**Background**

Home renovators and small tiling firms cut glazed wall and floor tile on site, often with no power or water at hand. They need a manual tile cutter that scores the glaze and snaps the tile along the score. It should also cut the round holes needed for pipes and sockets.

**Goals**

- Straight cuts up to 600 mm long in tile 6 to 10 mm thick.
- Cuts at any angle from square to 45 degrees.
- Repeated strips 50 to 150 mm wide without measuring each one.
- Round holes of any diameter from 35 to 70 mm, cut through from one face in tile up to 8 mm thick.
- A 200 N press on the handle puts at least 800 N on the tile to snap it.
- The score lies within 1 mm of the line over which the tile breaks.

**Constraints**

- The tool must not bend permanently when 200 N is pressed on the handle anywhere along the cut.
- Whatever locates the tile must take a 25 N push at its end and keep its setting.
- The scoring wheel is a wear part. It must be the common spare, 16 mm in diameter with a 6 mm bore and 3 mm thick.
- Stored, the tool fits a van shelf 950 mm long and 300 mm deep.
- Mass is at most 5.5 kg, so that it can be carried in one hand.
- It works in tile grit and damp.
- Volume is 20,000 a year.
- The maker is a hand-tool factory. Final assembly is by hand with bench tools and simple gauges, and no welding or machining is done there.

---

**What the tile asks for**

Two forces matter. Scoring needs a light, steady press on a small wheel. Snapping needs 800 N or more, spread to both sides of the score, from a hand that gives 200 N. One handle can do both if it is a lever on a carriage, with the wheel close to its pivot and a breaking foot a little further out.

The tile presses back on that lever, so the carriage is lifted. At 4.6:1 the foot gives 920 N on 6 mm tile, and the carriage pulls up with 920 − 200 = 720 N. Everything that guides the carriage must hold this at mid-span.

**Guiding the carriage over 600 mm**

A single 25 × 2.5 tube above the break line would be strong enough (720 N × 774 mm / 4 on 906 mm³ gives 154 MPa). But a carriage can roll round a single round rail, which takes the wheel off its line. I use two rails 62 mm apart, with the wheel and handle between them.

Each rail is 19 × 2 tube in S355, with a free span of 774 mm. It carries 360 N × 774 mm / 4 = 70 N·m on 412 mm³, or about 170 MPa against a yield of 355. Tube of 16 × 2 would reach 250 MPa and sag 8 mm where this sags 4 mm. Solid 16 mm bar nearly doubles the weight.

The length adds up as follows: 62 mm of buffer sleeve, 66 mm of slider, 619 mm of travel, and 27 mm at the far end for the foot hanging behind the slider. On 10 mm tile the wheel runs 4 mm past the fence's edge. At the other end it passes the edge of a 600 mm tile, because the foot drops off that edge and hangs clear.

**The bed**

The tile needs a ridge to break over and something soft on each side. I press both the ridge and the channel shape into one sheet of 2 mm S355. The ridge is 4.5 mm high and the cellular rubber pads are 3 mm, so the tile rests on the crest and has 1.5 mm to tip before the rubber takes load.

A 3 mm aluminium base would weigh half as much and would rescue the mass target. With a third of the modulus and half as much again in thickness, the channel would be half as stiff in bending. Stiffness is what I am short of, so steel stays at this depth of side. The base weighs about 3.2 kg and the rails 1.3 kg.

Die-cast A380 supports hold the rails in blind sockets 13 mm deep. The rails are trapped between the two supports and need no screws of their own.

At the far end of the travel the knob hangs beyond the bed. With feet at the base's corners and a handle 40 mm longer, it would be 200 mm outside them. The moment of 200 N × 200 mm = 40 N·m would beat the tool's weight, at most 65 N × 420 mm = 27 N·m, and tip it. So the two far feet sit 100 mm further out, on an outrigger bent to a U from the base's 2 mm sheet, and the handle is kept short. The outrigger's arms run inside the base's sides and are held by two M4 screws each. The far feet take up to 240 N together, so each arm sees 120 N × 118 mm = 14 N·m on 96 mm³, or about 150 MPa.

**Lever, wheel and foot**

The holder is a 12 mm A380 casting that turns on the plain shank of an M8 bolt. The handle is 15 × 2.5 steel tube, bonded 23 mm deep in the holder's boss. At the boss it sees 200 N × 232 mm = 46 N·m on 266 mm³, or 175 MPa.

A foot fixed to the holder would hold the wheel off the glaze, since its sole must sit lower than the wheel when it presses. So the foot hangs on a hinge. It trails while the wheel scores and drops by its own weight when the handle is raised. Its wings bear 40 to 48 mm from the score. On 10 mm tile the wheel then clears the glaze by 1.5 mm.

With no tile in place, the wheel must not reach the ridge or the fence. A toe on the holder meets the underside of the slider's deck and stops the wheel 2.85 mm over the ridge and 0.35 mm over the fence's rule. This stop has a price. When the rails and base flex upward, the wheel can follow only until the toe lands. On 6 mm tile that leaves 3.15 mm. At an estimated 80 N/mm for rails and base together, the wheel can press about 250 N at mid-bed, which takes some 20 N of hand force.

**Angles, strips and holes**

The fence is a flat die casting with a protractor, turning on a spigot in the bed. A wing nut on a fixed M6 stud locks it through a curved slot, whose ends stop it at 45 degrees each way. An L-shaped side stop slides along the fence and is clamped by a knob.

For holes, fixed-size hole saws would need one saw per diameter and a drill to drive them. A cranked spindle with a knife on a slotted arm covers the range with one tool. I clamp it on the rails over an 84 mm opening in the bed, and it comes off for long cuts.

The knife's carbide tip sets from 15 to 40 mm radius. A spring of 2 mm wire, 18 mm mean diameter and 9 coils gives 3.1 N/mm. It feeds the tool with about 85 N at the face of an 8 mm tile and 54 N as the knife breaks through. Squeezing a lever toward a fixed grip lifts the tools about 17 mm.

**Making 20,000 a year**

- **Base:** formed, trimmed and pierced in dies, then powder coated with the fence's pivot hole masked. This asks for one thickness, 3 mm inside bends and relieved corners.
- **Outrigger:** blanked and pierced from the same sheet, bent to a U and powder coated.
- **Supports, slider, holder, foot, fence, side stop, bracket and squeeze lever:** die-cast A380 with draft and cored pockets. Only fitting bores, pin holes, seats, threads and the slider's fork are machined, and the wheel's 3.1 mm slit is sawn.
- **Rails and handle:** sawn from stock tube, then chromed and zinc plated respectively. The sleeves are cut from soft extruded tube.
- **Pointer, barrel cover, clamp plate, lift plate and knife:** stamped, and bent where needed. The clamp plate's stud is welded on, and the carbide tips are brazed on, before final assembly.
- **Spindle and crank:** the spindle is turned from free-cutting steel and the crank bent from 9 mm rod.
- **Knobs and feet:** moulded.
- **Pads and spring:** the pads are die-cut from cellular rubber sheet and the spring is coiled from wire.
- **Axles:** one cold-headed shoulder screw serves the wheel, the foot and the crank's ball.
- **Bought:** the carbide wheel and tips, and standard screws, nuts, washers, rivets, pins and clips.

**Order of assembly**

1. Rivet the pointer, glue the pads, and screw on the outrigger and then the feet.
2. Fit the fence, its lock, the side stop and the knob.
3. Build the holder with its handle, wheel and foot, and bolt it into the slider. Slide the carriage and sleeves on the rails.
4. Bolt down the far support, enter the rails, then push on and bolt the support at the fence end. Set the wheel over the ridge with a gauge before the last tightening, because the bolts have about 1 mm of play each way.
5. Build the hole cutter, clamp it on the rails and fit the knife.

**Check against the brief**

- **600 mm cut, 6 to 10 mm tile:** met on travel, with the hole cutter off.
- **Square to 45 degrees:** met, to both sides.
- **Strips 50 to 150 mm:** met; the stop sets from 17 to 185 mm. The rule reads only to 90 mm, so wider strips are set with a tape.
- **Holes 35 to 70 mm in 8 mm tile:** met on size, at 33 to 83 mm, counting the 3 mm width of the tip. Cutting is to be tested.
- **800 N from 200 N:** met. With the hand at the middle of the knob's head, the lever gives 200 N × 243 / 57 = 850 N on 10 mm tile and 920 N on 6 mm. At the head's inner edge it still gives 200 N × 231 / 57 = 810 N on 10 mm. At the far end of the travel the knob is 60 mm outside the outrigger's feet, which makes 200 N × 60 mm = 12 N·m. With about 1 kg of hole cutter taken off, the tool's weight holds this: 6.8 − 1 = 5.8 kg, or 57 N × 450 mm = 26 N·m. An aluminium base would still hold it: 5.2 − 1 = 4.2 kg, or 41 N × 450 mm = 18 N·m.
- **200 N without bending:** missed, by my estimate. Rails and handle have margin, at 170 × 980 / 720 = 230 MPa (with the raised pull worked out below) and 175 MPa, but I estimate 280 MPa at the rim of the bed's opening, and about as much at the lower edges of its sides at mid-bed, against a yield of 355. Upward flex at mid-bed also raises the lever's ratio, which adds to this load and takes it past yield. The flex settles at about 12 mm, where the ratio is 5.9:1 and the pull 980 N (980 / 80 = 12 mm), so 280 × 980 / 720 = 380 MPa. The base must be 3 mm aluminium with deeper sides, a blunter ridge that this sheet can be pressed to, and a turned-down rim round the opening, which the sides don't relieve. The sizes and the alloy are to be worked out for this load, and the bed will stand higher.
- **Score within 1 mm:** to be tested. The plays in collars, fork and slit stack to about 0.8 mm at worst, so it depends on the setting at assembly.
- **25 N on the guides:** the side stop sees 93 MPa against a yield of 160. Whether the clamps hold by friction is to be tested.
- **Standard wheel:** met; the holder takes the bought 16 × 6 × 3 mm wheel in its 3.1 mm slit, on a 5.94 mm axle held by one lock nut.
- **Shelf 950 × 300 mm:** met, at 940 × 240 mm with the outrigger and the side stop set at 110 mm. Set at its widest, the stop sticks out further and must be slid in for storage.
- **5.5 kg:** missed, at 6.8 kg. The steel base and rails are the reason, and I keep the rails for stiffness. The aluminium base gives 6.8 − 1.6 = 5.2 kg, with 0.3 kg left for its deeper sides.
- **Grit and damp:** to be tested. The steel is painted or plated, except for the blackened spring and crank pin and the bare edge of the fence's pivot hole, which must be greased.
- **20,000 a year, assembled by hand:** met in method; the pieces come from dies, moulds and stock, and final assembly only screws, rivets, glues and presses them. The time per tool is to be worked out before release.

Two limits belong in the instructions. The hole cutter's clamp nut should not be tightened beyond 5 N·m. Tile thinner than 6 mm gets a lighter score at mid-bed.

I have yet to put the new base into the model below, and it holds up the release.

design.py (build123d, millimetres) builds the pieces and their assembly, and ends with product, the parts list, where each made piece names the folder of its shop programs. Its other words: bodies: what moves as one, the first standing still; joins: how the copies of a body hold; joints: a tree, each at 0 in the pose drawn; stops: copies that meet at the end of a range; followers: pushed along until they touch; springs: their two ends; order: each copy with the way it comes from, and how far; show: about six seconds of the product at work; yearly: how many are made in a year; spec: the ratings, loads, sizes and flows of such a product; turn: leaves its place by turning. Part 1 of 2:

FILE: design.py
"""Manual tile cutter, 600 mm, with a crank hole cutter clamped on its rails."""
from math import cos, radians, sin, tan

from build123d import *


DRAFT = 1.5
LOW = (Align.CENTER, Align.CENTER, Align.MIN)
HIGH = (Align.CENTER, Align.CENTER, Align.MAX)
SIDES = (-1, 1)

# Bed. Heights ending in _Z are above the floor.
BASE_L, BASE_W, BED_Z = 836, 200, 25
BASE_T, BASE_BEND = 2, 3  # bend radius
END_DROP, END_RELIEF = 19, 2  # the end flanges carry the supports' pull out to the sides
END_TAPER = (45, 8)  # from there they taper to this depth, so that a spanner reaches the feet's nuts
RIDGE_X, RIDGE_H, RIDGE_SLOPE, CREST_R = (-365, 258), 4.5, 40, 3
OPENING_D = 84
PAD_X, PAD_Y, PAD_T, PAD_NOTCH_R = (-379, 262), (8, 90), 3, OPENING_D / 2 + 0.5
SOLE, FOOT_WALL, FOOT_RETURN, FOOT_PLAY, FOOT_SCREW = 2, 2.5, 9, 0.1, (15.5, 9.5)
OUTRIGGER_REACH, OUTRIGGER_H = 100, 17  # it carries the two far feet this far beyond the base, so that the tool doesn't tip
OUTRIGGER_SCREWS = (FOOT_SCREW[0], FOOT_SCREW[0] + 60)  # from the base's end
OUTRIGGER_Y = BASE_W / 2 - BASE_T - FOOT_PLAY  # its arms lie inside the base's sides
SQUARE_NECK, SQUARE_HOLE = 6, 6.6  # the fence's DIN 603 M6 cup square bolt

# Rails and supports
RAIL_D, RAIL_WALL, RAIL_Y, RAIL_Z = 19, 2, 31, 104
SUPPORT_X, SUPPORT_TOP, SUPPORT_SOLE, SUPPORT_FLOOR, BOSS_R = 387, 17, 31, 4, 14
SOCKET_D, SOCKET_DEPTH, SOCKET_LEAD = 19.15, 13, 0.8
RAIL_L = 2 * (SUPPORT_X + SOCKET_DEPTH)
BOLT_X, BOLT_Y, BOLT_HOLE = 15, 20, 9
BOLT_SEAT = (24, 16, 14)  # level seat for the washer: length, width, cutter
SLEEVE_D, SLEEVE_L, SLEEVE_BORE = 25, 62, 18.6

# Carriage. The holder's sizes run along and across the handle, from the pivot.
PIVOT_X, PIVOT_DROP, PIVOT_D = 260, 17.5, 8
SLIDER_L, COLLAR_W, COLLAR_BORE = 66, 11, 19.2
DECK_Y, DECK_TOP, DECK_UNDER, WINDOW_END = 19, 3.5, -1.5, 7
HOLDER_T, LUG_Y, LUG_GAP, LUG_FLAT = 12, 12, 12.2, (14, 10, -7)  # flats: length, cutter, top
HANDLE_TILT, HANDLE_RISE, HANDLE_D, HANDLE_WALL, HANDLE_L = 9.5, 35, 15, 2.5, 267
HOLDER_BACK, HANDLE_BOSS, HANDLE_BOSS_D, HANDLE_SEAT, HANDLE_SEAT_D = -48.5, (-46, -18.5), 23, 23, 15.1
KNOB_D, KNOB_L, NECK_D, NECK_L = 37.5, 27, 25, 26
KNOB_FLOOR, KNOB_BORE = 24, (14.8, 13.9)  # the soft knob's bore at its mouth and floor
LOWEST_TILT, TOE_X = 3, (13, 26)  # the holder's toe meets the slider's deck and keeps the knob off the rails
WHEEL_AT, WHEEL_D, WHEEL_BORE, WHEEL_W = (-15, -47), 16, 6, 3  # the standard 16 x 6 x 3 tile cutter's wheel
WHEEL_EDGE, WHEEL_SLIT, SLIT_D, SLIT_DROP = 120, WHEEL_W + 0.1, 50, 14  # edge angle; the saw's width, diameter and place under the axle
AXLE_D, AXLE_THREAD, AXLE_HEAD, AXLE_RECESS = 5.94, 8.5, (10, 3.5), (5, 1.2, 2)
AXLE_SHOULDER, AXLE_RELIEF = HOLDER_T + 0.2, (3.9, 1.2)  # the nut seats on the shoulder and leaves the fork free
FORK_GAP, FORK_END = 5.8, -25  # the breaker's fork, at its mouth
BREAKER_AT, BREAKER_SPAN, BREAKER_W, TONGUE_T = (-43, -44), 96, 20, 5
BREAKER_HOLE, BREAKER_ARCH, PAD_SINK = 6.1, 3, 1  # the arch clears the ridge; the handle's weight sinks the foot into the pads

# Fence and side stop, from the fence's pivot
FENCE_X, FENCE_SET, FENCE_SWING = 303.5, -2, 45
FENCE_EDGE, FENCE_L, FENCE_BACK, DISC_R = -46, 196, 17.5, 68
FENCE_Z, RULE_UNDER_Z, FENCE_UNDER_Z, RIB_H = 32, 30, 28.5, 2
LOCK_R, LOCK_SLOT = 43, 9
SCALE_R, SCALE_ANGLE, SCALE_DROP = 56, 54, 1.5
TICK_W, TICK_DEPTH, TICK_STEP, RULE_L = 0.5, 0.3, 5, 90
SPIGOT_D, SPIGOT_HOLE, SPIGOT_L = 11.9, 12, BASE_T + 0.4
CLAMP_SCREW_SEAT, CLAMP_HEAD_UNDER, CLAMP_KNOB_H = 7, 9, 16
CLAMP_Y, STOP_W, STOP_T, STOP_ENDS, STOP_SLOT, STOP_SLOT_W = -24, 28, 6.5, (-134, 70), (-116, 50), 8
STOP_FACE, STOP_TIP, STOP_LEG, STOP_NECK = -110, -192, (-2, 2.5), RIB_H + 0.2
# The side stop's underside and top, seen along its leg: x, height above the fence
STOP_UNDER = [(STOP_TIP - 1, STOP_LEG[0]), (-68, STOP_LEG[0]), (-67.7, STOP_NECK), (-STOP_W / 2, STOP_NECK), (-STOP_W / 2 + 0.2, 0), (STOP_W / 2 + 1, 0)]
STOP_OVER = [(STOP_W / 2 + 1, STOP_T), (-72, STOP_T), (-78, STOP_LEG[1]), (STOP_TIP - 1, STOP_LEG[1])]
POINTER_X, POINTER_T, POINTER_W, POINTER_L, RIVET_Y = 382, 1, 9, 41, 16
TONGUE_ROOT, POINTER_TONGUE, POINTER_RISE = 1, 5, 45

# Hole cutter, from the spindle's axis at the height of the rails
CUTTER_X = -240.5
SADDLE_X, SADDLE_Y, SADDLE_H = (-67.5, -14), 43, (5.5, 14.5)
UPRIGHT_X, UPRIGHT_Y, GUIDE_R, GUIDE_TOP = (-36, -17.5), 11, 14, 93
UPPER_BORE, LOWER_BORE, SPRING_TOP, LOWER_GUIDE_TOP = 14, 12, 81, 18
GRIP_H, GRIP_D, GRIP_BALL, GRIP_BALL_D = 50, 12.5, (-123, 47), 18
LEVER_AT, LEVER_T, LEVER_GAP = (-37.5, 100), 7, 8.4
JAW_L, JAW_T = 27.5, 5
STUD_X, STUD_SEAT = -52, SADDLE_H[1]
STUD_RIB, STUD_HOLE = 12, 6.4  # the rib under the saddle carries the clamp nut's force out to the rails
CLAMP_W, CLAMP_T, CLAMP_WRAP, CLAMP_LIP, RAIL_SEAT_R = 36, 4, 35, 4, RAIL_D / 2 + 0.1
CLAMP_BEAD = (17, 40, 2, 6)  # stiffening bead from rail to rail: width, length and corner of its top, height
BARREL_T, BARREL_H, BARREL_SCREW, BARREL_TAP = 0.8, (5, 90.5), (-13.5, 85.5), 9
BARREL_R, BARREL_LEG, BARREL_NOTCH = GUIDE_R + 0.1, 17.4, (13.5, 28.5)
LIFT_D, LIFT_BORE, LIFT_T = 35, 14.5, 2.5
SPINDLE_TOP, SPINDLE_STEP, SPINDLE_THREAD, SPINDLE_NOSE, SPINDLE_END = 121, 26, -37, -62, -75
SPINDLE_PLAY, NOSE_D, FLATS, FLATS_TOP = 0.1, 6.5, 8, -28
CLIP_D, CLIP_T, WASHER_T = 10, 1.2, 2.5  # DIN 6799 groove
CLIP_H = SPINDLE_STEP - WASHER_T - CLIP_T - 0.1
SPRING_D, SPRING_WIRE, SPRING_FREE, SPRING_COILS = 20, 2, 70, 9
CRANK_D, CRANK_R, CRANK_ARM, CRANK_TOP = 9, 98, 141, 203
CRANK_BEND = 1.5 * CRANK_D  # the tightest bend for this rod
CRANK_FOOT, CRANK_PIN, CRANK_SEAT = 69, 76, 9.1
BALL_D, BALL_H, BALL_FLATS, BALL_RECESS, BALL_SEAM = 42, 199.5, (-17.5, 18), (19, 4.3), (0.2, 0.8)
KNIFE_H, KNIFE_T, KNIFE_SET, KNIFE_TURN, KNIFE_RANGE = -52.5, 2, 29, -52, (15, 40)
KNIFE_W, KNIFE_LIP = 32, 7
KNIFE_DROP, TIP_OUT = 14, 10.5
KNIFE_L, KNIFE_SLOT = 49.5, 8.4
TIP_D, TIP_L, DRILL_T, DRILL_L, DRILL_SEAT = 3, 16, 1.5, 9, 5
TIP_SEAT = KNIFE_DROP + TIP_OUT - TIP_L
# The knife's flat top, from the middle of its down-turned tab at x = 0
KNIFE_FLAT, KNIFE_ROOT = KNIFE_W / 2 - 2 * KNIFE_T, -1.5 * KNIFE_T
KNIFE_BACK, KNIFE_LIP_END = KNIFE_T / 2 - KNIFE_L, KNIFE_ROOT - 6
KNIFE_TAB = [(KNIFE_W / 2, 0), (4.5, KNIFE_DROP - 2 * KNIFE_T), (TIP_D / 2 + 0.05, KNIFE_DROP - 2 * KNIFE_T), (TIP_D / 2 + 0.05, TIP_SEAT - 2 * KNIFE_T)]
KNIFE_SLOT_X = (-KNIFE_RANGE[1] - 5.05, -KNIFE_RANGE[0] + 5.05)

PIVOT = Pos(PIVOT_X, 0, RAIL_Z - PIVOT_DROP) * Rot(0, HANDLE_TILT, 0)
WHEEL = (PIVOT * Pos(WHEEL_AT[0], 0, WHEEL_AT[1])).position
BREAKER = (PIVOT * Pos(BREAKER_AT[0], 0, BREAKER_AT[1])).position
BREAKER_DROP = BREAKER.Z - BED_Z - PAD_T + PAD_SINK
BASE_HOLES = [(CUTTER_X, 0, OPENING_D), (FENCE_X, 0, SPIGOT_HOLE), *[(POINTER_X, s * RIVET_Y, 3.2) for s in SIDES],
              *[(e * (SUPPORT_X + BOLT_X), s * BOLT_Y, BOLT_HOLE) for e in SIDES for s in SIDES]]
END_Y = BASE_W / 2 - BASE_BEND - BASE_T - END_RELIEF - 1


def outline(*corners):
    """A face from its corners (x, y), or (x, y, radius) where they are rounded."""
    with BuildSketch() as sketch:
        Polygon(*[c[:2] for c in corners], align=None)
        for x, y, radius in (c for c in corners if len(c) == 3):
            fillet(sketch.vertices().sort_by_distance((x, y, 0))[0], radius)
    return sketch.face()


def both_sides(*corners):
    """The corners, followed by their mirror images about x = 0."""
    return [*corners, *[(-c[0], *c[1:]) for c in corners[::-1] if c[0]]]


def square(side, x=0):
    """The corners of a bolt's square neck, or of its hole."""
    return [(x + a * side / 2, b * side / 2, 0.5) for a, b in ((-1, -1), (1, -1), (1, 1), (-1, 1))]


def drafted(face, plane, depth, angle=DRAFT, both=False):
    """The face drawn from the plane with draft, or to both sides of it where that is the parting."""
    prism = Solid.extrude(face, (0, 0, depth))
    half = prism.draft(prism.faces().sort_by(Axis.Z)[1:-1], Plane.XY, angle)
    return plane * (half + half.mirror(Plane.XY) if both else half)


def pocket(face, plane, depth, angle=3, radius=0.8):
    """A drafted core with a rounded floor."""
    core = drafted(face, Plane.XY, depth, angle)
    return plane * core.fillet(radius, core.faces().sort_by(Axis.Z)[-1].edges())


def turned(*corners, plane=Plane.XY):
    """The outline (radius, height) revolved about the plane's z."""
    return plane * Solid.revolve(Plane.XZ * outline(*corners), 360, Axis.Z)


def polar(radius, angle):
    return radius * cos(radians(angle)), radius * sin(radians(angle))


def bent_strip(start, steps, thickness):
    """The edge view of a strip whose underside starts along +x; steps: a length, or (angle, inside radius)."""
    faces, place = [], Pos(*start)
    for step in steps:
        if isinstance(step, tuple):
            angle, radius = step
            pivot = radius + thickness if angle > 0 else -radius
            faces.append(place * Face.revolve(Edge.make_line((0, 0), (0, thickness)), abs(angle), Axis((0, pivot, 0), (0, 0, angle))))
            place *= Pos(0, pivot) * Rot(0, 0, angle) * Pos(0, -pivot)
        else:
            faces.append(place * Face(Wire.make_polygon([(0, 0), (step, 0), (step, thickness), (0, thickness)])))
            place *= Pos(step, 0)
    return faces, place


# ---------------------------------------------------------------- bed

def ridge(depth):
    """The breaking ridge's form at a depth under the top face of the sheet."""
    apex = RIDGE_H - CREST_R + (CREST_R - depth) / cos(radians(RIDGE_SLOPE))
    root = (apex + depth) / tan(radians(RIDGE_SLOPE))
    section = outline(*both_sides((0, apex, CREST_R - depth), (root, -depth, BASE_T + depth), (10, -depth), (10, -depth - 1)))
    half = section.split(Plane.YZ)
    with BuildPart() as form:
        extrude(Plane.YZ.offset(RIDGE_X[0]) * section, RIDGE_X[1] - RIDGE_X[0], dir=(1, 0, 0))
        for x, turn in zip(RIDGE_X, (0, 180)):
            revolve(Pos(x, 0) * Rot(0, 0, turn) * (Plane.YZ * half), Axis((x, 0, 0), (0, 0, 1)), 180)
    return form.part


def channel(depth, length=BASE_L, height=BED_Z - SOLE):
    """All that lies under the base's sheet at a depth from its top face."""
    radius = BASE_BEND + BASE_T - depth
    with BuildPart() as form:
        with BuildSketch(Plane.YZ):
            add(outline(*both_sides((BASE_W / 2 - depth, -height), (BASE_W / 2 - depth, -depth, radius))))
        extrude(amount=length / 2, both=True)
        with BuildSketch(Plane.XZ):  # both ends are turned down between the sides
            Rectangle(length + 2, 2 * height + 2)
            add(outline(*both_sides((BASE_L / 2 - depth, -height - 2), (BASE_L / 2 - depth, -depth, radius))), mode=Mode.SUBTRACT)
        extrude(amount=END_Y + END_RELIEF * (0.25 + depth / BASE_T / 2), both=True, mode=Mode.SUBTRACT)
        add(ridge(depth))
    return form.part


def make_base():
    with BuildPart() as base:
        add(channel(0))
        add(channel(BASE_T), mode=Mode.SUBTRACT)
        with BuildSketch(Plane.YZ):
            add(outline(*both_sides((END_TAPER[0], -END_DROP, 20), (END_Y + END_RELIEF / 2, -END_TAPER[1]), (END_Y + END_RELIEF / 2, -BED_Z))))
        extrude(amount=BASE_L, both=True, mode=Mode.SUBTRACT)
        with BuildSketch():
            with GridLocations(BASE_L, 2 * END_Y + END_RELIEF, 2, 2):
                SlotCenterToCenter(2 * (BASE_BEND + BASE_T + 1), END_RELIEF)
            for x, y, d in BASE_HOLES:
                with Locations((x, y)):
                    Circle(d / 2)
            add(outline(*square(SQUARE_HOLE, FENCE_X + LOCK_R)))
        extrude(amount=BED_Z, both=True, mode=Mode.SUBTRACT)
        with BuildSketch(Plane.XZ):
            with Locations(*[(x, FOOT_SCREW[1] - BED_Z) for x in (BASE_L / 2 - FOOT_SCREW[0], *[d - BASE_L / 2 for d in OUTRIGGER_SCREWS])]):
                Circle(4.5 / 2)
        extrude(amount=BASE_W, both=True, mode=Mode.SUBTRACT)
    return base.part


def make_pad():
    with BuildPart() as pad:
        with BuildSketch():
            with Locations((PAD_X[0], PAD_Y[0])):
                RectangleRounded(PAD_X[1] - PAD_X[0], PAD_Y[1] - PAD_Y[0], 1, align=Align.MIN)
            with Locations((CUTTER_X, 0)):
                Circle(PAD_NOTCH_R, mode=Mode.SUBTRACT)
        extrude(amount=PAD_T / 2, both=True)
    return pad.part


def corner_foot(hand):
    """A stepped cheek on the flange, with a sole under it and a return round its end."""
    cheek = [(-SOLE, 0, 2), (32, 0, 1.5), (32, 15.5, 5), (17, 15.5, 1), (17, 21, 3.5), (-SOLE, 21, 1.5)]
    wrap = [(-SOLE, 0, 2), (32, 0, 1.5), (32, SOLE - FOOT_PLAY), (-FOOT_PLAY, SOLE - FOOT_PLAY), (-FOOT_PLAY, 21), (-SOLE, 21, 1.5)]
    with BuildPart() as foot:
        add(drafted(outline(*[(hand * x, *c) for x, *c in cheek]), Plane.XZ, FOOT_WALL))
        add(drafted(outline(*[(-hand * x, *c) for x, *c in wrap]), Plane((0, 0, 0), (-1, 0, 0), (0, 1, 0)), FOOT_RETURN, 0.6))
        with Locations(Plane.XZ * Pos(hand * FOOT_SCREW[0], FOOT_SCREW[1])):
            Cylinder(4.5 / 2, FOOT_WALL, align=LOW, mode=Mode.SUBTRACT)
    return foot.part


def make_left_foot():
    return corner_foot(1)


def make_right_foot():
    return corner_foot(-1)


def make_outrigger():
    """A strap of the base's sheet bent to a U; x = 0 is its outer end and z = 0 its lower edge."""
    length, t, y = OUTRIGGER_REACH + OUTRIGGER_SCREWS[1] + 10, BASE_T, OUTRIGGER_Y
    with BuildPart() as outrigger:
        with BuildSketch():
            add(outline((0, -y, BASE_BEND + t), (length, -y), (length, y), (0, y, BASE_BEND + t)))
            add(outline((t, t - y, BASE_BEND), (length + 1, t - y), (length + 1, y - t), (t, y - t, BASE_BEND)), mode=Mode.SUBTRACT)
        extrude(amount=OUTRIGGER_H)
        with BuildSketch(Plane.XZ):
            with Locations(*[(x, FOOT_SCREW[1] - SOLE) for x in (FOOT_SCREW[0], *[OUTRIGGER_REACH + d for d in OUTRIGGER_SCREWS])]):
                Circle(4.5 / 2)
        extrude(amount=BASE_W, both=True, mode=Mode.SUBTRACT)
    return outrigger.part


# ---------------------------------------------------------------- rails

def tube(outside, bore, length):
    with BuildPart() as part:
        with BuildSketch(Plane.YZ):
            Circle(outside / 2)
            Circle(bore / 2, mode=Mode.SUBTRACT)
        extrude(amount=length)
    return part.part


def make_rail():
    return tube(RAIL_D, RAIL_D - 2 * RAIL_WALL, RAIL_L)


def make_sleeve():
    return tube(SLEEVE_D, SLEEVE_BORE, SLEEVE_L)


def support_bolt_slots():
    with BuildSketch() as slot:
        SlotOverall(13, 9.2)
    return [drafted(slot.face(), Plane((BOLT_X, s * BOLT_Y, 0)), SUPPORT_FLOOR + 1, 2) for s in SIDES]


def make_support(machined=True):
    """An open frame; x = 0 is the face toward the tile."""
    high, wide = RAIL_Z - BED_Z, RAIL_Y + BOSS_R
    outer_face = Plane((SUPPORT_SOLE, 0, 0), (0, -1, 0), (-1, 0, 0))
    with BuildPart() as support:
        with BuildSketch(mode=Mode.PRIVATE) as frame:
            Rectangle(2 * wide, high + 2, align=(Align.CENTER, Align.MIN))
            with Locations((0, high + 2)):
                Rectangle(2 * RAIL_Y, 8)
                with GridLocations(2 * RAIL_Y, 0, 2, 1):
                    Circle(BOSS_R)
            fillet(frame.vertices().filter_by(lambda v: abs(v.X) < RAIL_Y), 5)
        add(drafted(frame.face(), Plane.YZ.shift_origin((0, 0, -2)), SUPPORT_SOLE, 1))
        with BuildSketch(Plane.XZ):
            add(outline((0, 0), (SUPPORT_SOLE, 0, 1), (SUPPORT_SOLE, 8, 8), (SUPPORT_TOP, 52, 10), (SUPPORT_TOP, 100), (0, 100)))
        extrude(amount=wide, both=True, mode=Mode.INTERSECT)
        fillet(support.edges().filter_by(lambda e: e.bounding_box().min.X > SUPPORT_TOP - 0.1 and e.center().Z > 1.5 and (e.center().Z > high or abs(e.center().Y) > RAIL_Y)), 2)
        with BuildSketch(mode=Mode.PRIVATE) as window:
            add(outline(*both_sides((wide - 4, SUPPORT_FLOOR, 5), (wide - 4, 15, 6), (19, 68, 5))))
            Circle(9, mode=Mode.SUBTRACT)
        add(drafted(window.face(), outer_face, SUPPORT_SOLE), mode=Mode.SUBTRACT)
        add(turned((0, 0), (6, 0), (5.3, SUPPORT_SOLE), (0, SUPPORT_SOLE), plane=outer_face), mode=Mode.SUBTRACT)
        add(support_bolt_slots(), mode=Mode.SUBTRACT)
        # pockets in the back of the legs and the bar keep the walls even
        legs = [outline((s * 41.5, 22, 2), (s * 41.5, 65, 2.5), (s * 24, 65, 2.5)) for s in SIDES]
        bar = outline(*both_sides((17.5, 71.5, 2.5), (17.5, 79.5, 2.5)))
        add([pocket(face, outer_face, SUPPORT_SOLE - 4, 2) for face in (*legs, bar)], mode=Mode.SUBTRACT)
        if machined:
            with Locations(*[Plane.YZ * Pos(s * RAIL_Y, high) for s in SIDES]):
                Cylinder(SOCKET_D / 2, SOCKET_DEPTH, align=LOW, mode=Mode.SUBTRACT)
                Cone(SOCKET_D / 2 + SOCKET_LEAD, SOCKET_D / 2, SOCKET_LEAD, align=LOW, mode=Mode.SUBTRACT)
            length, width, cutter = BOLT_SEAT
            with BuildSketch(Plane.YZ):
                with Locations(*[(s * BOLT_Y, SUPPORT_FLOOR + cutter / 2) for s in SIDES]):
                    SlotCenterToCenter(width, cutter)
            extrude(amount=length, mode=Mode.SUBTRACT)
    return support.part


# ---------------------------------------------------------------- carriage

def slider_window():
    half = LUG_GAP / 2 + 0.5
    window = outline((-40, -half), (WINDOW_END, -half, 1), (WINDOW_END, half, 1), (-40, half))
    return drafted(window, Plane((0, 0, DECK_TOP), (1, 0, 0), (0, 0, -1)), DECK_TOP - DECK_UNDER, 3)

def make_slider(machined=True):
    """Four collars on a deck; the origin lies between the rails, over the pivot."""
    end, collar_x = SLIDER_L / 2, (SLIDER_L - COLLAR_W) / 2
    with BuildPart() as collar:
        add(drafted(outline(*both_sides((2, 0), (2, RAIL_Y))), Plane.XY, BOSS_R))
        add(drafted(outline(*both_sides((3.5, -RAIL_Y), (3.5, 0))), Plane.XY, BOSS_R).rotate(Axis.X, 180))
        with BuildSketch(Plane.YZ):
            add(outline((9, -7), (9, DECK_TOP - 0.5), (RAIL_Y - 7, 11.5), (RAIL_Y - 7, -11)))
        extrude(amount=COLLAR_W, both=True, mode=Mode.INTERSECT)
        w = COLLAR_W / 2
        add(turned((0, -w - 0.6), (BOSS_R, 0.3 - w, 1.2), (BOSS_R, w - 0.3, 1.2), (0, w + 0.6), plane=Plane.YZ.shift_origin((0, RAIL_Y, 0))))
    with BuildPart() as slider:
        add(drafted(outline(*both_sides((end, -LUG_Y - 1), (end, LUG_Y + 1))), Plane.XY.reverse(), 30))
        with BuildSketch(Plane.XZ):
            add(outline(*both_sides((end + 1, 0), (end + 1, -7), (0, -PIVOT_DROP - 10.5, 9))))
        extrude(amount=DECK_Y, both=True, mode=Mode.INTERSECT)
        deck = outline(*both_sides((end, -DECK_Y), (end, DECK_Y)))
        add([drafted(deck, Plane.XY, DECK_TOP), drafted(deck, Plane.XY.reverse(), -DECK_UNDER)])
        with Locations(*[Rot(0, 0, turn) * Pos(s * collar_x, 0) for turn in (0, 180) for s in SIDES]):
            add(collar.part)
        core = LUG_GAP / 2 - 0.3  # the fork is cored with stock and draft
        add(drafted(outline(*both_sides((50, -core), (50, core))), Plane.XY.offset(-27), 27 + DECK_UNDER, 1.2), mode=Mode.SUBTRACT)
        add(slider_window(), mode=Mode.SUBTRACT)
        if machined:
            with Locations((0, 0, DECK_UNDER)):
                Box(2 * SLIDER_L, LUG_GAP, 40, align=HIGH, mode=Mode.SUBTRACT)
            length, cutter, top = LUG_FLAT
            with BuildSketch(Plane.XY.offset(top)):
                with GridLocations(0, 2 * LUG_Y + cutter, 1, 2):
                    SlotCenterToCenter(length, cutter)
            extrude(amount=-30, mode=Mode.SUBTRACT)
            with Locations(*[Plane.YZ * Pos(s * RAIL_Y, 0) for s in SIDES]):
                Cylinder(COLLAR_BORE / 2, 2 * SLIDER_L, mode=Mode.SUBTRACT)
            with Locations(Plane.XZ * Pos(0, -PIVOT_DROP)):
                Cylinder(8.1 / 2, 2 * DECK_Y, mode=Mode.SUBTRACT)
    return slider.part

def holder_fork_core():
    """The slot for the breaker's tongue, cored from behind; it runs on over the wheel."""
    back = HOLDER_BACK - 1
    with BuildPart() as core:
        add(drafted(outline(*both_sides((FORK_GAP / 2, -60), (FORK_GAP / 2, 0))), Plane.YZ.offset(back), 40, 0.8))
        with BuildSketch(Plane.XZ):
            add(outline((back, -53), (FORK_END, -52), (FORK_END, -40, 1), (-14.5, -38, 2), (-14.5, -29.5, 2), (back, -21)))
        extrude(amount=HOLDER_T, both=True, mode=Mode.INTERSECT)
    return core.part


def make_holder(machined=True):
    (rear, front), (x, z), tilt = HANDLE_BOSS, WHEEL_AT, radians(LOWEST_TILT)
    heel, toe = [(along, (PIVOT_DROP + DECK_UNDER + along * sin(tilt)) / cos(tilt), 1.5) for along in TOE_X]
    with BuildPart() as holder:
        with BuildSketch(mode=Mode.PRIVATE) as plate:
            add(outline((HOLDER_BACK, -49.5, 5.4), (-37.5, -49.5, 5.4), (-37.5, -44), (x - 6, -44), (x - 6, z - 6, 5.9), (x + 7, z - 6, 5.9), (-11, -29, 3),
                        (toe[0], 13.5, 2), toe, heel, (3, 8.8, 3), (-22, 25), (-24, HANDLE_RISE - 6), (rear + 1, HANDLE_RISE - 6), (HOLDER_BACK, 18, 5)))
        add(drafted(plate.face(), Plane.XZ, HOLDER_T / 2, 2, both=True))
        with BuildSketch(mode=Mode.PRIVATE) as panel:
            add(outline((-44.5, -16.5), (-13.5, -26.5), (6, -4), (3, 5), (-25, 23.3), (-43, 23.3)))
            Circle(8.5, mode=Mode.SUBTRACT)
            fillet(panel.vertices(), 1.5)
        for face in (panel.face(), outline((10, 1, 1.5), (21.5, 14, 1.5), (13.5, 13.5, 1.5), (6.5, 7.5, 1.5))):
            recess = pocket(face, Plane.XZ.offset(-HOLDER_T / 2), 4, 5)
            add([recess, recess.mirror(Plane.XZ)], mode=Mode.SUBTRACT)
        r = HANDLE_BOSS_D / 2
        add(turned((0, rear), (r, rear, 1), (r, front - 0.6, 1.5), (0, front), plane=Plane.YZ.shift_origin((0, 0, HANDLE_RISE))))
        add(holder_fork_core(), mode=Mode.SUBTRACT)
        if machined:
            for at, d in (((0, 0), 8.1), (WHEEL_AT, WHEEL_BORE), (BREAKER_AT, WHEEL_BORE)):
                with Locations(Plane.XZ * Pos(*at)):
                    Cylinder(d / 2, HOLDER_T, mode=Mode.SUBTRACT)
            with Locations(Plane.XZ * Pos(x, z - SLIT_DROP)):
                Cylinder(SLIT_D / 2, WHEEL_SLIT, mode=Mode.SUBTRACT)
            with Locations(Plane.YZ * Pos(0, HANDLE_RISE, rear)):
                Cylinder(HANDLE_SEAT_D / 2, HANDLE_SEAT, align=LOW, mode=Mode.SUBTRACT)
    return holder.part


def make_handle():
    return tube(HANDLE_D, HANDLE_D - 2 * HANDLE_WALL, HANDLE_L)


def make_handle_knob():
    """z = 0 is the shoulder; the head lies above it."""
    head, neck, floor = KNOB_D / 2, NECK_D / 2, KNOB_FLOOR
    with BuildPart() as knob:
        add(turned((0, KNOB_L), (head - 0.6, KNOB_L, 4.5), (head, 3.5), (head, 0, 2.4), (head - 2.7, 0),
                   (head - 3.3, floor, 1), (neck + 0.5, floor, 1),  # cored from the shoulder
                   (neck - 0.5, -NECK_L, 2), (KNOB_BORE[0] / 2, -NECK_L), (KNOB_BORE[1] / 2, floor), (0, floor)))
    return knob.part


def cross(span, arm):
    return both_sides((arm / 2, -span / 2), (arm / 2, -arm / 2), (span / 2, -arm / 2), (span / 2, arm / 2), (arm / 2, arm / 2), (arm / 2, span / 2))


def make_axle():
    """A pan-head shoulder screw, M5: the axle of the wheel, the breaker and the crank's ball."""
    (head, high), (neck, relief), tip = AXLE_HEAD, AXLE_RELIEF, -AXLE_SHOULDER - AXLE_THREAD
    with BuildPart() as axle:
        add(turned((0, high), (head / 2, high, 2.2), (head / 2, 0, 0.3), (AXLE_D / 2, 0), (AXLE_D / 2, -AXLE_SHOULDER),
                   (neck / 2, -AXLE_SHOULDER), (neck / 2, -AXLE_SHOULDER - relief), (2.5, -AXLE_SHOULDER - relief), (2.5, tip + 0.5), (2, tip), (0, tip)))
        extrude(Pos(0, 0, high) * outline(*cross(*AXLE_RECESS[:2])), AXLE_RECESS[2], dir=(0, 0, -1), mode=Mode.SUBTRACT)
    return axle.part


def make_breaker(machined=True):
    """Two wings under a tongue; the origin is the hinge."""
    tip, sole = BREAKER_SPAN / 2, -BREAKER_DROP
    with BuildPart() as breaker:
        section = both_sides((0, sole + BREAKER_ARCH, 20), (tip - 8, sole), (tip, sole, 1), (tip, sole + 4.5, 1), (TONGUE_T / 2, sole + 12, 1), (TONGUE_T / 2, 6))
        add(drafted(outline(*section), Plane.YZ, BREAKER_W / 2, 1, both=True))
        with BuildSketch(Plane.XZ):
            add(outline(*both_sides((11, sole), (11, -5), (3.5, 5.5, 5))))
        extrude(amount=tip, both=True, mode=Mode.INTERSECT)
        for s in SIDES:  # a tapering rib on each wing
            with Locations(Plane((0, 0, sole + 11), z_dir=(0, s * 32, -5.3))):
                Cone(4.5, 0.6, 32, align=LOW)
        # cored from both sides between the wings' top and underside
        slot = outline(*both_sides((0, sole + 6.2), (22, sole + 4, 0.8), (22, sole + 6.1, 0.8), (0, sole + 9.6)))
        core = pocket(slot, Plane.YZ.offset(-BREAKER_W / 2), 7.5, 2, 0.4)
        add([core, core.mirror(Plane.YZ)], mode=Mode.SUBTRACT)
        if machined:
            with Locations(Plane.XZ):
                Cylinder(BREAKER_HOLE / 2, 2 * TONGUE_T, mode=Mode.SUBTRACT)
    return breaker.part


# ---------------------------------------------------------------- fence

def arc_slot(width):
    """A band along the lock stud's path, which lets the fence swing to each side."""
    half = FENCE_SWING - 0.7
    with BuildSketch() as slot:
        with BuildLine():
            CenterArc((0, 0), LOCK_R, -half, 2 * half)
        SlotArc(slot.pending_edges[0], width)
    return slot.face()


def make_fence(machined=True):
    """A rule on a protractor; the origin is the pivot, on the bed."""
    top, parting, under = FENCE_Z - BED_Z, RULE_UNDER_Z - BED_Z, FENCE_UNDER_Z - BED_Z
    up, down, half, rib_x = Plane.XY.offset(parting), Plane.XY.offset(parting).reverse(), FENCE_L / 2, STOP_W / 2 + 0.2
    with BuildSketch() as body:
        with Locations((-20, 0)):
            Rectangle(FENCE_BACK + 20, FENCE_L, align=(Align.MIN, Align.CENTER))
        Circle(DISC_R)
        split(bisect_by=Plane.YZ.offset(-20))
    with BuildSketch() as plan:
        add(body.sketch)
        add(outline((FENCE_EDGE, -half, 1), (0, -half), (0, half), (FENCE_EDGE, half, 1), (FENCE_EDGE, 3), (FENCE_EDGE + 8, 0, 0.8), (FENCE_EDGE, -3)))
    with BuildPart() as fence:
        add(drafted(plan.face(), up, top - parting, 2))
        add(drafted(body.face(), up, parting - under, 2).mirror(up))
        for x0, x1 in ((rib_x, FENCE_BACK - 0.1), (-rib_x - 3.7, -rib_x)):
            add(drafted(outline((x0, 0.2 - half), (x1, 0.2 - half), (x1, half - 0.2), (x0, half - 0.2)), Plane.XY.offset(top), RIB_H, 8))
        # runner and bosses that stand on the bed
        add(drafted(arc_slot(LOCK_SLOT + 8), Plane.XY.offset(under), under, 3).mirror(Plane.XY.offset(under)))
        add(turned((0, under), (9, under), (8.7, 0), (SPIGOT_D / 2, 0), (SPIGOT_D / 2, -SPIGOT_L), (0, -SPIGOT_L)))
        add(turned((0, under), (6.8, under), (6.5, 0), (0, 0), plane=Plane((0, CLAMP_Y, 0))))
        add(drafted(arc_slot(LOCK_SLOT), Plane.XY, top, 2), mode=Mode.SUBTRACT)
        # the bevelled angle scale, and the ticks of both scales
        fall = SCALE_DROP / (DISC_R - SCALE_R)
        bevel = [(SCALE_R, top), (DISC_R + 1, top - SCALE_DROP - fall), (DISC_R + 1, top)]
        revolve(Rot(0, 0, -SCALE_ANGLE) * (Plane.XZ * outline(*bevel)), Axis.Z, 2 * SCALE_ANGLE, mode=Mode.SUBTRACT)
        ticks = []
        for angle in range(-FENCE_SWING, FENCE_SWING + 1, TICK_STEP):
            long = 5 if angle % 15 else 9
            face = Plane((DISC_R, 0, top - SCALE_DROP), x_dir=(1, 0, -fall), z_dir=(fall, 0, 1))
            ticks.append(Rot(0, 0, angle) * (face * Solid.make_box(long + 1, TICK_W, 1, Plane((-long, -TICK_W / 2, -TICK_DEPTH)))))
        for y in (s * y for s in SIDES for y in range(TICK_STEP, RULE_L + 1, TICK_STEP)):
            ticks.append(Solid.make_box(6 if y % 10 else 10, TICK_W, 1, Plane((FENCE_EDGE - 1, y - TICK_W / 2, top - TICK_DEPTH))))
        add(ticks, mode=Mode.SUBTRACT)
        if machined:
            for y, d in ((0, 5), (CLAMP_Y, 6)):
                with Locations((0, y)):
                    Cylinder(d / 2, 4 * top, mode=Mode.SUBTRACT)
    return fence.part


def make_side_stop():
    near, far = STOP_ENDS
    half, back = STOP_W / 2, STOP_FACE - 18
    with BuildPart() as stop:
        plan = outline((half, near, 2), (half, far, 2), (-half, far, 2), (-half, STOP_FACE - 2, 4), (-70, STOP_FACE - 2), (-70, STOP_FACE), (STOP_TIP, STOP_FACE, 1),
                       (STOP_TIP, STOP_FACE - 7, 1), (STOP_TIP + 25, back, 2), (-half, back, 3), (-half, near, 2))
        add(drafted(plan, Plane.XY.offset(STOP_LEG[0]), STOP_T - STOP_LEG[0]))
        extrude(Plane.XZ * outline(*STOP_UNDER, *STOP_OVER), 150, both=True, mode=Mode.INTERSECT)
        with BuildSketch(mode=Mode.PRIVATE) as slot:
            SlotCenterToCenter(STOP_SLOT[1] - STOP_SLOT[0], STOP_SLOT_W, rotation=90)
        add(drafted(slot.face(), Plane((0, sum(STOP_SLOT) / 2, STOP_T)).reverse(), STOP_T, 3), mode=Mode.SUBTRACT)
    return stop.part


def make_clamp_knob():
    """A lobed knob moulded round the head of an M6 bolt."""
    with BuildSketch() as lobes:
        Circle(15)
        with PolarLocations(20.5, 7):
            Circle(7, mode=Mode.SUBTRACT)
        fillet(lobes.vertices(), 3)
    with BuildPart() as knob:
        add(drafted(lobes.face(), Plane.XY.offset(CLAMP_HEAD_UNDER), CLAMP_KNOB_H - CLAMP_HEAD_UNDER, 3))
        fillet(knob.edges().group_by(Axis.Z)[-1], 1.2)
        add(turned((0, 0), (5.7, 0), (6, 5, 2), (9.5, CLAMP_HEAD_UNDER), (0, CLAMP_HEAD_UNDER)))
        add(turned((0, CLAMP_KNOB_H - 1), (8.5, CLAMP_KNOB_H - 1), (10.5, CLAMP_KNOB_H), (0, CLAMP_KNOB_H)), mode=Mode.SUBTRACT)
        with Locations((0, 0, CLAMP_SCREW_SEAT)):
            add(hex_bolt(6, 20), mode=Mode.SUBTRACT)
    return knob.part


def make_pointer():
    """A riveted strap whose tongue rises toward the angle scale, along +x."""
    root = POINTER_W / 2 + TONGUE_ROOT
    with BuildPart() as pointer:
        with BuildSketch():
            SlotOverall(POINTER_L, POINTER_W, rotation=90)
            Rectangle(root, 6, align=(Align.MIN, Align.CENTER))
            with GridLocations(0, 2 * RIVET_Y, 1, 2):
                Circle(3.2 / 2, mode=Mode.SUBTRACT)
        extrude(amount=POINTER_T)
        bend, end = bent_strip((root, 0), [(POINTER_RISE, POINTER_T)], POINTER_T)
        extrude(Plane.XZ * bend[0], 3, both=True)
        tongue = Plane.XZ.location * end * Rot(-90, 0, 0) * outline((0, -3), (POINTER_TONGUE, -0.6), (POINTER_TONGUE, 0.6), (0, 3))
        extrude(tongue, POINTER_T)
    return pointer.part


# ---------------------------------------------------------------- hole cutter

def lever_slot_core():
    with BuildPart() as core:
        add(drafted(outline((-60, -LEVER_GAP / 2), (-8.2, -LEVER_GAP / 2), (-8.2, LEVER_GAP / 2), (-60, LEVER_GAP / 2)), Plane((0, 0, 110), (1, 0, 0), (0, 0, -1)), 30, 1))
        with BuildSketch(Plane.XZ):
            add(outline((-60, 110), (0, 110), (0, 87.7), (-26, 87.7), (-31, 88.5), (-41, 83), (-60, 83)))
        extrude(amount=LEVER_GAP, both=True, mode=Mode.INTERSECT)
    return core.part


def saddle_cores():
    """The rail seats and the pockets under the saddle, and the stud's hole."""
    (left, right), (under, top) = SADDLE_X, SADDLE_H
    seats = [Solid.make_cylinder(RAIL_SEAT_R, right - left + 2, Plane((left - 1, s * RAIL_Y, RAIL_D / 2 - RAIL_SEAT_R), z_dir=(1, 0, 0))) for s in SIDES]
    hollows = [outline((x0, -20, 2), (x1, -20, 2), (x1, 20, 2), (x0, 20, 2)) for x0, x1 in ((left + 3.5, STUD_X - STUD_RIB / 2), (STUD_X + STUD_RIB / 2, right - 5))]
    hole = Solid.make_cone(3.7, 3.3, STUD_SEAT - under, Plane((STUD_X, 0, under)))
    return [*seats, *[pocket(face, Plane.XY.offset(under), 4, 5) for face in hollows], hole]


def grip_cores():
    """The fixed grip and its ball are cored from behind."""
    start, end = GRIP_BALL[0] + 8, UPRIGHT_X[0] - 3
    with BuildSketch() as groove:
        with Locations(((start + end) / 2, GRIP_H)):
            RectangleRounded(end - start, 5.2, 2.5)
        with Locations(GRIP_BALL):
            Circle(5.5)
    return [pocket(f, Plane.XZ.offset(-GRIP_BALL_D / 2), GRIP_BALL_D / 2 + 2.5) for f in groove.faces()]


def make_bracket(machined=True):
    (left, right), (under, top), (back, face), (pivot_x, pivot_z) = SADDLE_X, SADDLE_H, UPRIGHT_X, LEVER_AT
    with BuildPart() as gussets:
        for x0, x1 in ((back, back + 3.5), (right - 4, right)):
            add(drafted(outline((x0, under), (x1, under), (x1, 40), (x0, 40)), Plane.XZ, SADDLE_Y, 0.8, both=True))
        with BuildSketch(Plane.YZ):
            add(outline(*both_sides((SADDLE_Y - 2, top - 2), (SADDLE_Y - 2, top - 0.8), (UPRIGHT_Y + 2, 27.5), (0, 28))))
        extrude(amount=50, both=True, mode=Mode.INTERSECT)
    with BuildPart() as bracket:
        upright = outline((back, top - 2), (face, top - 2), (face, GUIDE_TOP - 1), (pivot_x + 15.5, GUIDE_TOP - 1), (pivot_x + 4, pivot_z + 8.5, 7),
                          (pivot_x - 8, pivot_z + 8.5, 7), (pivot_x - 8, pivot_z - 2.5, 7), (back, 83, 6))
        add(drafted(upright, Plane.XZ, UPRIGHT_Y, both=True))
        flute = outline((back + 3, top - 1, 1.5), (face - 2.5, top - 1, 1.5), (face - 2.5, 83, 6.4), (back + 3, 83, 6.4))
        recess = pocket(flute, Plane.XZ.offset(-UPRIGHT_Y), UPRIGHT_Y - 2)
        add([recess, recess.mirror(Plane.XZ)], mode=Mode.SUBTRACT)
        with BuildPart() as saddle:
            add(drafted(outline((left, under - 3), (right, under - 3), (right, top, 1.5), (left, top, 1.5)), Plane.XZ, SADDLE_Y, 0.8, both=True))
            with BuildSketch(Plane.XY.offset(under)):
                add(outline((left - 0.3, -SADDLE_Y, 7), (right + 0.3, -SADDLE_Y, 5), (right + 0.3, SADDLE_Y, 5), (left - 0.3, SADDLE_Y, 7)))
            extrude(amount=top, mode=Mode.INTERSECT)
        add(gussets.part)
        # fixed grip
        with Locations(Plane.YZ * Pos(0, GRIP_H, back + 1)):
            Cylinder(GRIP_D / 2, back + 1 - GRIP_BALL[0], align=HIGH)
        with Locations((GRIP_BALL[0], 0, GRIP_BALL[1])):
            Sphere(GRIP_BALL_D / 2)
        add(grip_cores(), mode=Mode.SUBTRACT)
        # the spindle's two guides
        with BuildPart() as guides:
            for z0, z1 in ((under - 2, under + 5.5), (GUIDE_TOP - 5, GUIDE_TOP + 2)):
                add(drafted(outline((face - 5, z0), (GUIDE_R + 1, z0), (GUIDE_R + 1, z1), (face - 5, z1)), Plane.XZ, GUIDE_R, 2, both=True))
            with BuildSketch(Plane.XY.offset(under)):
                add(outline((face - 4, -UPRIGHT_Y + 1), (face, -GUIDE_R), (0, -GUIDE_R), (0, GUIDE_R), (face, GUIDE_R), (face - 4, UPRIGHT_Y - 1)))
                Circle(GUIDE_R)
            extrude(amount=GUIDE_TOP - under, mode=Mode.INTERSECT)
        add(turned((0, under + 1), (10, under + 1), (10, LOWER_GUIDE_TOP - 0.5), (0, LOWER_GUIDE_TOP)))
        add(turned((0, SPRING_TOP - 0.32), (11, SPRING_TOP + 0.12), (11, GUIDE_TOP - 1), (0, GUIDE_TOP - 1)))
        x, z = BARREL_SCREW
        add(drafted(outline((face - 1, z - 4), (x + 4, z - 4, 3.5), (x + 4, z + 4), (face - 1, z + 4)), Plane.XZ, GUIDE_R, both=True))
        add([lever_slot_core(), *saddle_cores()], mode=Mode.SUBTRACT)
        if machined:
            with Locations((0, 0, GUIDE_TOP)):
                Cylinder(UPPER_BORE / 2, 30, align=HIGH, mode=Mode.SUBTRACT)
            Cylinder(LOWER_BORE / 2, 30, align=LOW, mode=Mode.SUBTRACT)
            with Locations(Plane.XZ * Pos(*LEVER_AT)):
                Cylinder(5.1 / 2, 2 * UPRIGHT_Y, mode=Mode.SUBTRACT)
            with Locations(Plane.XZ * Pos(*BARREL_SCREW)):
                Cylinder(3.3 / 2, 2 * GUIDE_R, mode=Mode.SUBTRACT)
            with Locations(*[Plane.XZ * Pos(*BARREL_SCREW, s * (GUIDE_R - BARREL_TAP / 2)) for s in SIDES]):
                Cylinder(4 / 2, BARREL_TAP, mode=Mode.SUBTRACT)
    return bracket.part


def make_lever(machined=True):
    """The squeeze lever; its jaw reaches under the lift plate."""
    jaw_top = GUIDE_TOP - LEVER_AT[1]
    with BuildPart() as lever:
        with BuildSketch(mode=Mode.PRIVATE) as side:
            add(outline((19.7, 8, 1.6), (-16, 8, 30), (-45, 1.5, 48), (-94, 30.5, 45), (-126, 16.5), (-124, 11.5), (-95, 21, 36), (-54, -9.5, 62),
                        (9, -9), (15, jaw_top - JAW_T), (JAW_L, jaw_top - JAW_T, 2.4), (JAW_L, jaw_top, 1.9), (17.5, jaw_top - 0.3, 0.8),
                        (17.5, -1, 0.8), (19.7, 1.3, 1.6)))
            with Locations((-126.5, 14.5)):
                Circle(6)
            fillet(side.vertices().filter_by(lambda v: -124 < v.X < -118), 3)
        add(drafted(side.face(), Plane.XZ, LEVER_T / 2, 3, both=True))
        fillet([e for k in (0, -1) for e in lever.faces().sort_by(Axis.Y)[k].edges()], 1.2)
        if machined:
            with Locations(Plane.XZ):
                Cylinder(5.2 / 2, LEVER_T, mode=Mode.SUBTRACT)
    return lever.part


def make_barrel():
    with BuildPart() as barrel:
        with BuildSketch(Plane.XY.offset(BARREL_H[0])):
            with Locations((-BARREL_LEG, 0)):
                SlotCenterToCenter(2 * BARREL_LEG, 2 * (BARREL_R + BARREL_T))
                SlotCenterToCenter(2 * BARREL_LEG, 2 * BARREL_R, mode=Mode.SUBTRACT)
            split(bisect_by=Plane.YZ.offset(-BARREL_LEG))
        extrude(amount=BARREL_H[1] - BARREL_H[0])
        with BuildSketch(Plane.XZ):
            with Locations(BARREL_SCREW):
                Circle(4.5 / 2)
            with Locations((-BARREL_NOTCH[0], BARREL_NOTCH[1])):  # clears the gussets
                Rectangle(10, 30, align=Align.MAX)
        extrude(amount=2 * BARREL_R, both=True, mode=Mode.SUBTRACT)
    return barrel.part

def make_clamp_plate():
    """Cradles both rails from below; z = 0 is its underside."""
    with BuildPart() as plate:
        faces, _ = bent_strip((0, 0), [RAIL_Y, (CLAMP_WRAP, RAIL_SEAT_R), CLAMP_LIP], CLAMP_T)
        extrude([Plane.YZ * f for f in faces], CLAMP_W / 2, both=True)
        mirror(about=Plane.XZ)
        width, length, corner, high = CLAMP_BEAD
        with BuildSketch(mode=Mode.PRIVATE) as root:
            RectangleRounded(width + 2 * high, length + 2 * high, corner + high)
        add(drafted(root.face(), Plane.XY.offset(CLAMP_T), high, 45))
        add(drafted(root.face(), Plane.XY, high, 45), mode=Mode.SUBTRACT)
        Cylinder(STUD_HOLE / 2, 4 * high, mode=Mode.SUBTRACT)
    return plate.part


def make_lift_plate():
    return washer(LIFT_BORE, LIFT_D, LIFT_T)


def spindle_profile():
    """Radius and height from the nose to the top: M10, lower journal, upper journal, M14."""
    lower, upper = (LOWER_BORE - SPINDLE_PLAY) / 2, (UPPER_BORE - SPINDLE_PLAY) / 2
    return [(NOSE_D / 2, SPINDLE_END), (NOSE_D / 2, SPINDLE_NOSE), (4, SPINDLE_NOSE), (5, SPINDLE_NOSE + 1), (5, SPINDLE_THREAD - 1), (lower, SPINDLE_THREAD),
            (lower, SPINDLE_STEP), (upper, SPINDLE_STEP), (upper, GUIDE_TOP + 0.5), (7, GUIDE_TOP + 1), (7, SPINDLE_TOP - 1), (6, SPINDLE_TOP)]

def make_spindle():
    with BuildPart() as spindle:
        add(turned((0, SPINDLE_END), *spindle_profile(), (0, SPINDLE_TOP)))
        with Locations((0, 0, CLIP_H - 0.1)):
            add(washer(CLIP_D, 20, CLIP_T + 0.1), mode=Mode.SUBTRACT)
        r = CRANK_SEAT / 2
        add(turned((0, CRANK_FOOT - 1 - 0.6 * r), (r, CRANK_FOOT - 1), (r, SPINDLE_TOP), (0, SPINDLE_TOP)), mode=Mode.SUBTRACT)
        with Locations(*[(0, s * (FLATS / 2 + 5), FLATS_TOP) for s in SIDES]):  # the flats drive the knife
            Box(20, 10, 60, align=HIGH, mode=Mode.SUBTRACT)
        with Locations((0, 0, SPINDLE_END)):
            Box(20, DRILL_T + 0.1, DRILL_SEAT, align=LOW, mode=Mode.SUBTRACT)
        with Locations(Plane.XZ * Pos(0, CRANK_PIN)):
            Cylinder(3 / 2, 20, mode=Mode.SUBTRACT)
    return spindle.part


def make_spring():
    with BuildPart() as spring:
        add(washer(SPRING_D - 2 * SPRING_WIRE, SPRING_D, SPRING_TOP - SPINDLE_STEP))
    return spring.part


def make_crank():
    with BuildPart() as crank:
        with BuildLine(Plane.XZ):
            FilletPolyline((0, CRANK_FOOT), (0, CRANK_ARM), (-CRANK_R, CRANK_ARM), (-CRANK_R, CRANK_TOP), radius=CRANK_BEND)
        with BuildSketch(Plane.XY.offset(CRANK_FOOT)):
            Circle(CRANK_D / 2)
        sweep()
        add(turned((0, -15.3), (2.1, -14), (2.1, -11), (2.5, -11), (2.5, 0), (0, 0), plane=Plane((-CRANK_R, 0, CRANK_TOP))), mode=Mode.SUBTRACT)
        with Locations(Rot(0, 0, KNIFE_TURN) * Plane.XZ.location * Pos(0, CRANK_PIN)):
            Cylinder(3 / 2, 2 * CRANK_D, mode=Mode.SUBTRACT)
    return crank.part


def make_ball():
    (bottom, top), (recess, deep), web = BALL_FLATS, BALL_RECESS, CRANK_TOP - BALL_H
    with BuildPart() as ball:
        Sphere(BALL_D / 2)
        Cylinder(BALL_D / 2 + BALL_SEAM[0], BALL_SEAM[1])
        with Locations((0, 0, bottom)):
            Cylinder(BALL_D, top - bottom, align=LOW, mode=Mode.INTERSECT)
        add(turned((0, bottom), (CRANK_D / 2 + 0.6, bottom), (CRANK_D / 2 + 0.15, web), (3.1, web), (3.25, top - deep),  # bore
                   (recess / 2, top - deep), (recess / 2 + 0.2, top), (0, top)), mode=Mode.SUBTRACT)
        add(turned((7.3, bottom), (10.7, bottom), (10.3, web, 1.2), (7.7, web, 1.2)), mode=Mode.SUBTRACT)  # cored
    return ball.part


def make_knife():
    """A slotted arm whose end is bent down; z = 0 is its top. It only carries the carbide tip."""
    half, t = KNIFE_W / 2, KNIFE_T
    with BuildPart() as knife:
        with BuildSketch():
            add(outline((KNIFE_BACK, 0), (KNIFE_BACK, KNIFE_FLAT), (KNIFE_LIP_END, KNIFE_FLAT), (KNIFE_LIP_END, KNIFE_FLAT - 1), (KNIFE_LIP_END + 3, KNIFE_FLAT - 1),
                        (KNIFE_LIP_END + 3, half), (KNIFE_ROOT, half), (KNIFE_ROOT, 0)))
        extrude(amount=-t)
        lip, _ = bent_strip((KNIFE_FLAT, -t), [(-90, t), KNIFE_LIP - 2 * t], t)
        extrude([Plane.YZ.offset(KNIFE_BACK) * f for f in lip], KNIFE_LIP_END - KNIFE_BACK, dir=(1, 0, 0))
        bend, _ = bent_strip((KNIFE_ROOT, -t), [(-90, t)], t)
        extrude(Plane.XZ * bend[0], half, dir=(0, 1, 0))
        tab = outline((0, -2 * t), *[(y, -2 * t - down) for y, down in KNIFE_TAB], (0, -2 * t - KNIFE_TAB[-1][1]))
        extrude(Plane.YZ * tab, t / 2, both=True)
        mirror(about=Plane.XZ)
        with BuildSketch():
            with Locations((sum(KNIFE_SLOT_X) / 2, 0)):
                RectangleRounded(KNIFE_SLOT_X[1] - KNIFE_SLOT_X[0], KNIFE_SLOT, 2)
        extrude(amount=-t, mode=Mode.SUBTRACT)
    return knife.part


# ---------------------------------------------------------------- bought parts

ACROSS_FLATS = {4: 7, 5: 8, 6: 10, 8: 13, 10: 16, 14: 21}
NUT_H = {4: 3.2, 5: 4.7, 6: 5.2, 8: 6.8, 10: 8.4, 14: 12.8}


def hexagon(d, high):
    r = ACROSS_FLATS[d] / 2
    with BuildPart() as part:
        with BuildSketch():
            RegularPolygon(r, 6, major_radius=False)
        extrude(amount=high)
        add(turned((0, 0), (r, 0), (1.2 * r, 0.16 * r), (1.2 * r, high - 0.16 * r), (r, high), (0, high)), mode=Mode.INTERSECT)
    return part.part


def shank(d, length):
    return turned((0, 0), (d / 2, 0), (d / 2, 0.6 - length), (d / 2 - 0.6, -length), (0, -length))


def hex_bolt(d, length):
    with BuildPart() as bolt:
        add([hexagon(d, {6: 4, 8: 5.3}[d]), shank(d, length)])
    return bolt.part


def pan_screw(d, length):
    r, high = {4: (4, 3.1), 5: (4.75, 3.7)}[d]
    with BuildPart() as screw:
        add([turned((0, 0), (r, 0), (r, high, 0.55 * high), (0, high)), shank(d, length)])
        extrude(Pos(0, 0, high) * outline(*cross(d, d / 4.5)), high / 2, dir=(0, 0, -1), mode=Mode.SUBTRACT)
    return screw.part


def nut(d, high=None, insert=0):
    high = high or NUT_H[d]
    with BuildPart() as part:
        add(hexagon(d, high))
        if insert:
            with Locations((0, 0, high)):
                Cone(0.47 * ACROSS_FLATS[d], 0.4 * ACROSS_FLATS[d], insert, align=LOW)
        Cylinder(d / 2, 4 * high, mode=Mode.SUBTRACT)
    return part.part


def washer(bore, outside, thick):
    with BuildPart() as part:
        Cylinder(outside / 2, thick, align=LOW)
        Cylinder(bore / 2, thick, align=LOW, mode=Mode.SUBTRACT)
    return part.part


def make_wing_nut():
    with BuildPart() as part:
        Cone(6, 4.8, 7.8, align=LOW)
        extrude(Plane.XZ * outline(*both_sides((5, 2), (15, 11, 3), (15, 15.6, 2), (9.5, 15.6, 2), (4, 7.5))), 1.2, both=True)
        Cylinder(3, 40, mode=Mode.SUBTRACT)
    return part.part


def cup_square_bolt(length):
    """DIN 603 M6, head down."""
    with BuildPart() as bolt:
        with BuildSketch(Plane.XZ):
            with BuildLine():
                Polyline((8, -0.5), (8, 0), (3, 0), (3, length - 0.6), (2.4, length), (0, length), (0, -3.5))
                TangentArc((0, -3.5), (8, -0.5), tangent=(1, 0))
            make_face()
        revolve()
        extrude(outline(*square(SQUARE_NECK)), 4, dir=(0, 0, 1))
    return bolt.part


def weld_screw(length):
    """DIN 34817 M6, head down."""
    return turned((0, -2.2), (7, -2.2, 0.5), (7, 0), (3, 0), (3, length - 0.6), (2.4, length), (0, length))


def make_rivet():
    grip = BASE_T + POINTER_T
    return turned((0, 1.8), (2.6, 1.8, 1.75), (2.6, 0), (1.5, 0), (1.5, -grip), (2.6, -grip), (2.6, -grip - 1.8, 1.75), (0, -grip - 1.8))


def make_e_clip():
    with BuildPart() as clip:
        add(washer(CLIP_D, 20, CLIP_T))
        extrude(outline((0, -4.2), (-4, -4.2), (-11, -6), (-11, 6), (-4, 4.2), (0, 4.2)), CLIP_T, dir=(0, 0, 1), mode=Mode.SUBTRACT)
    return clip.part
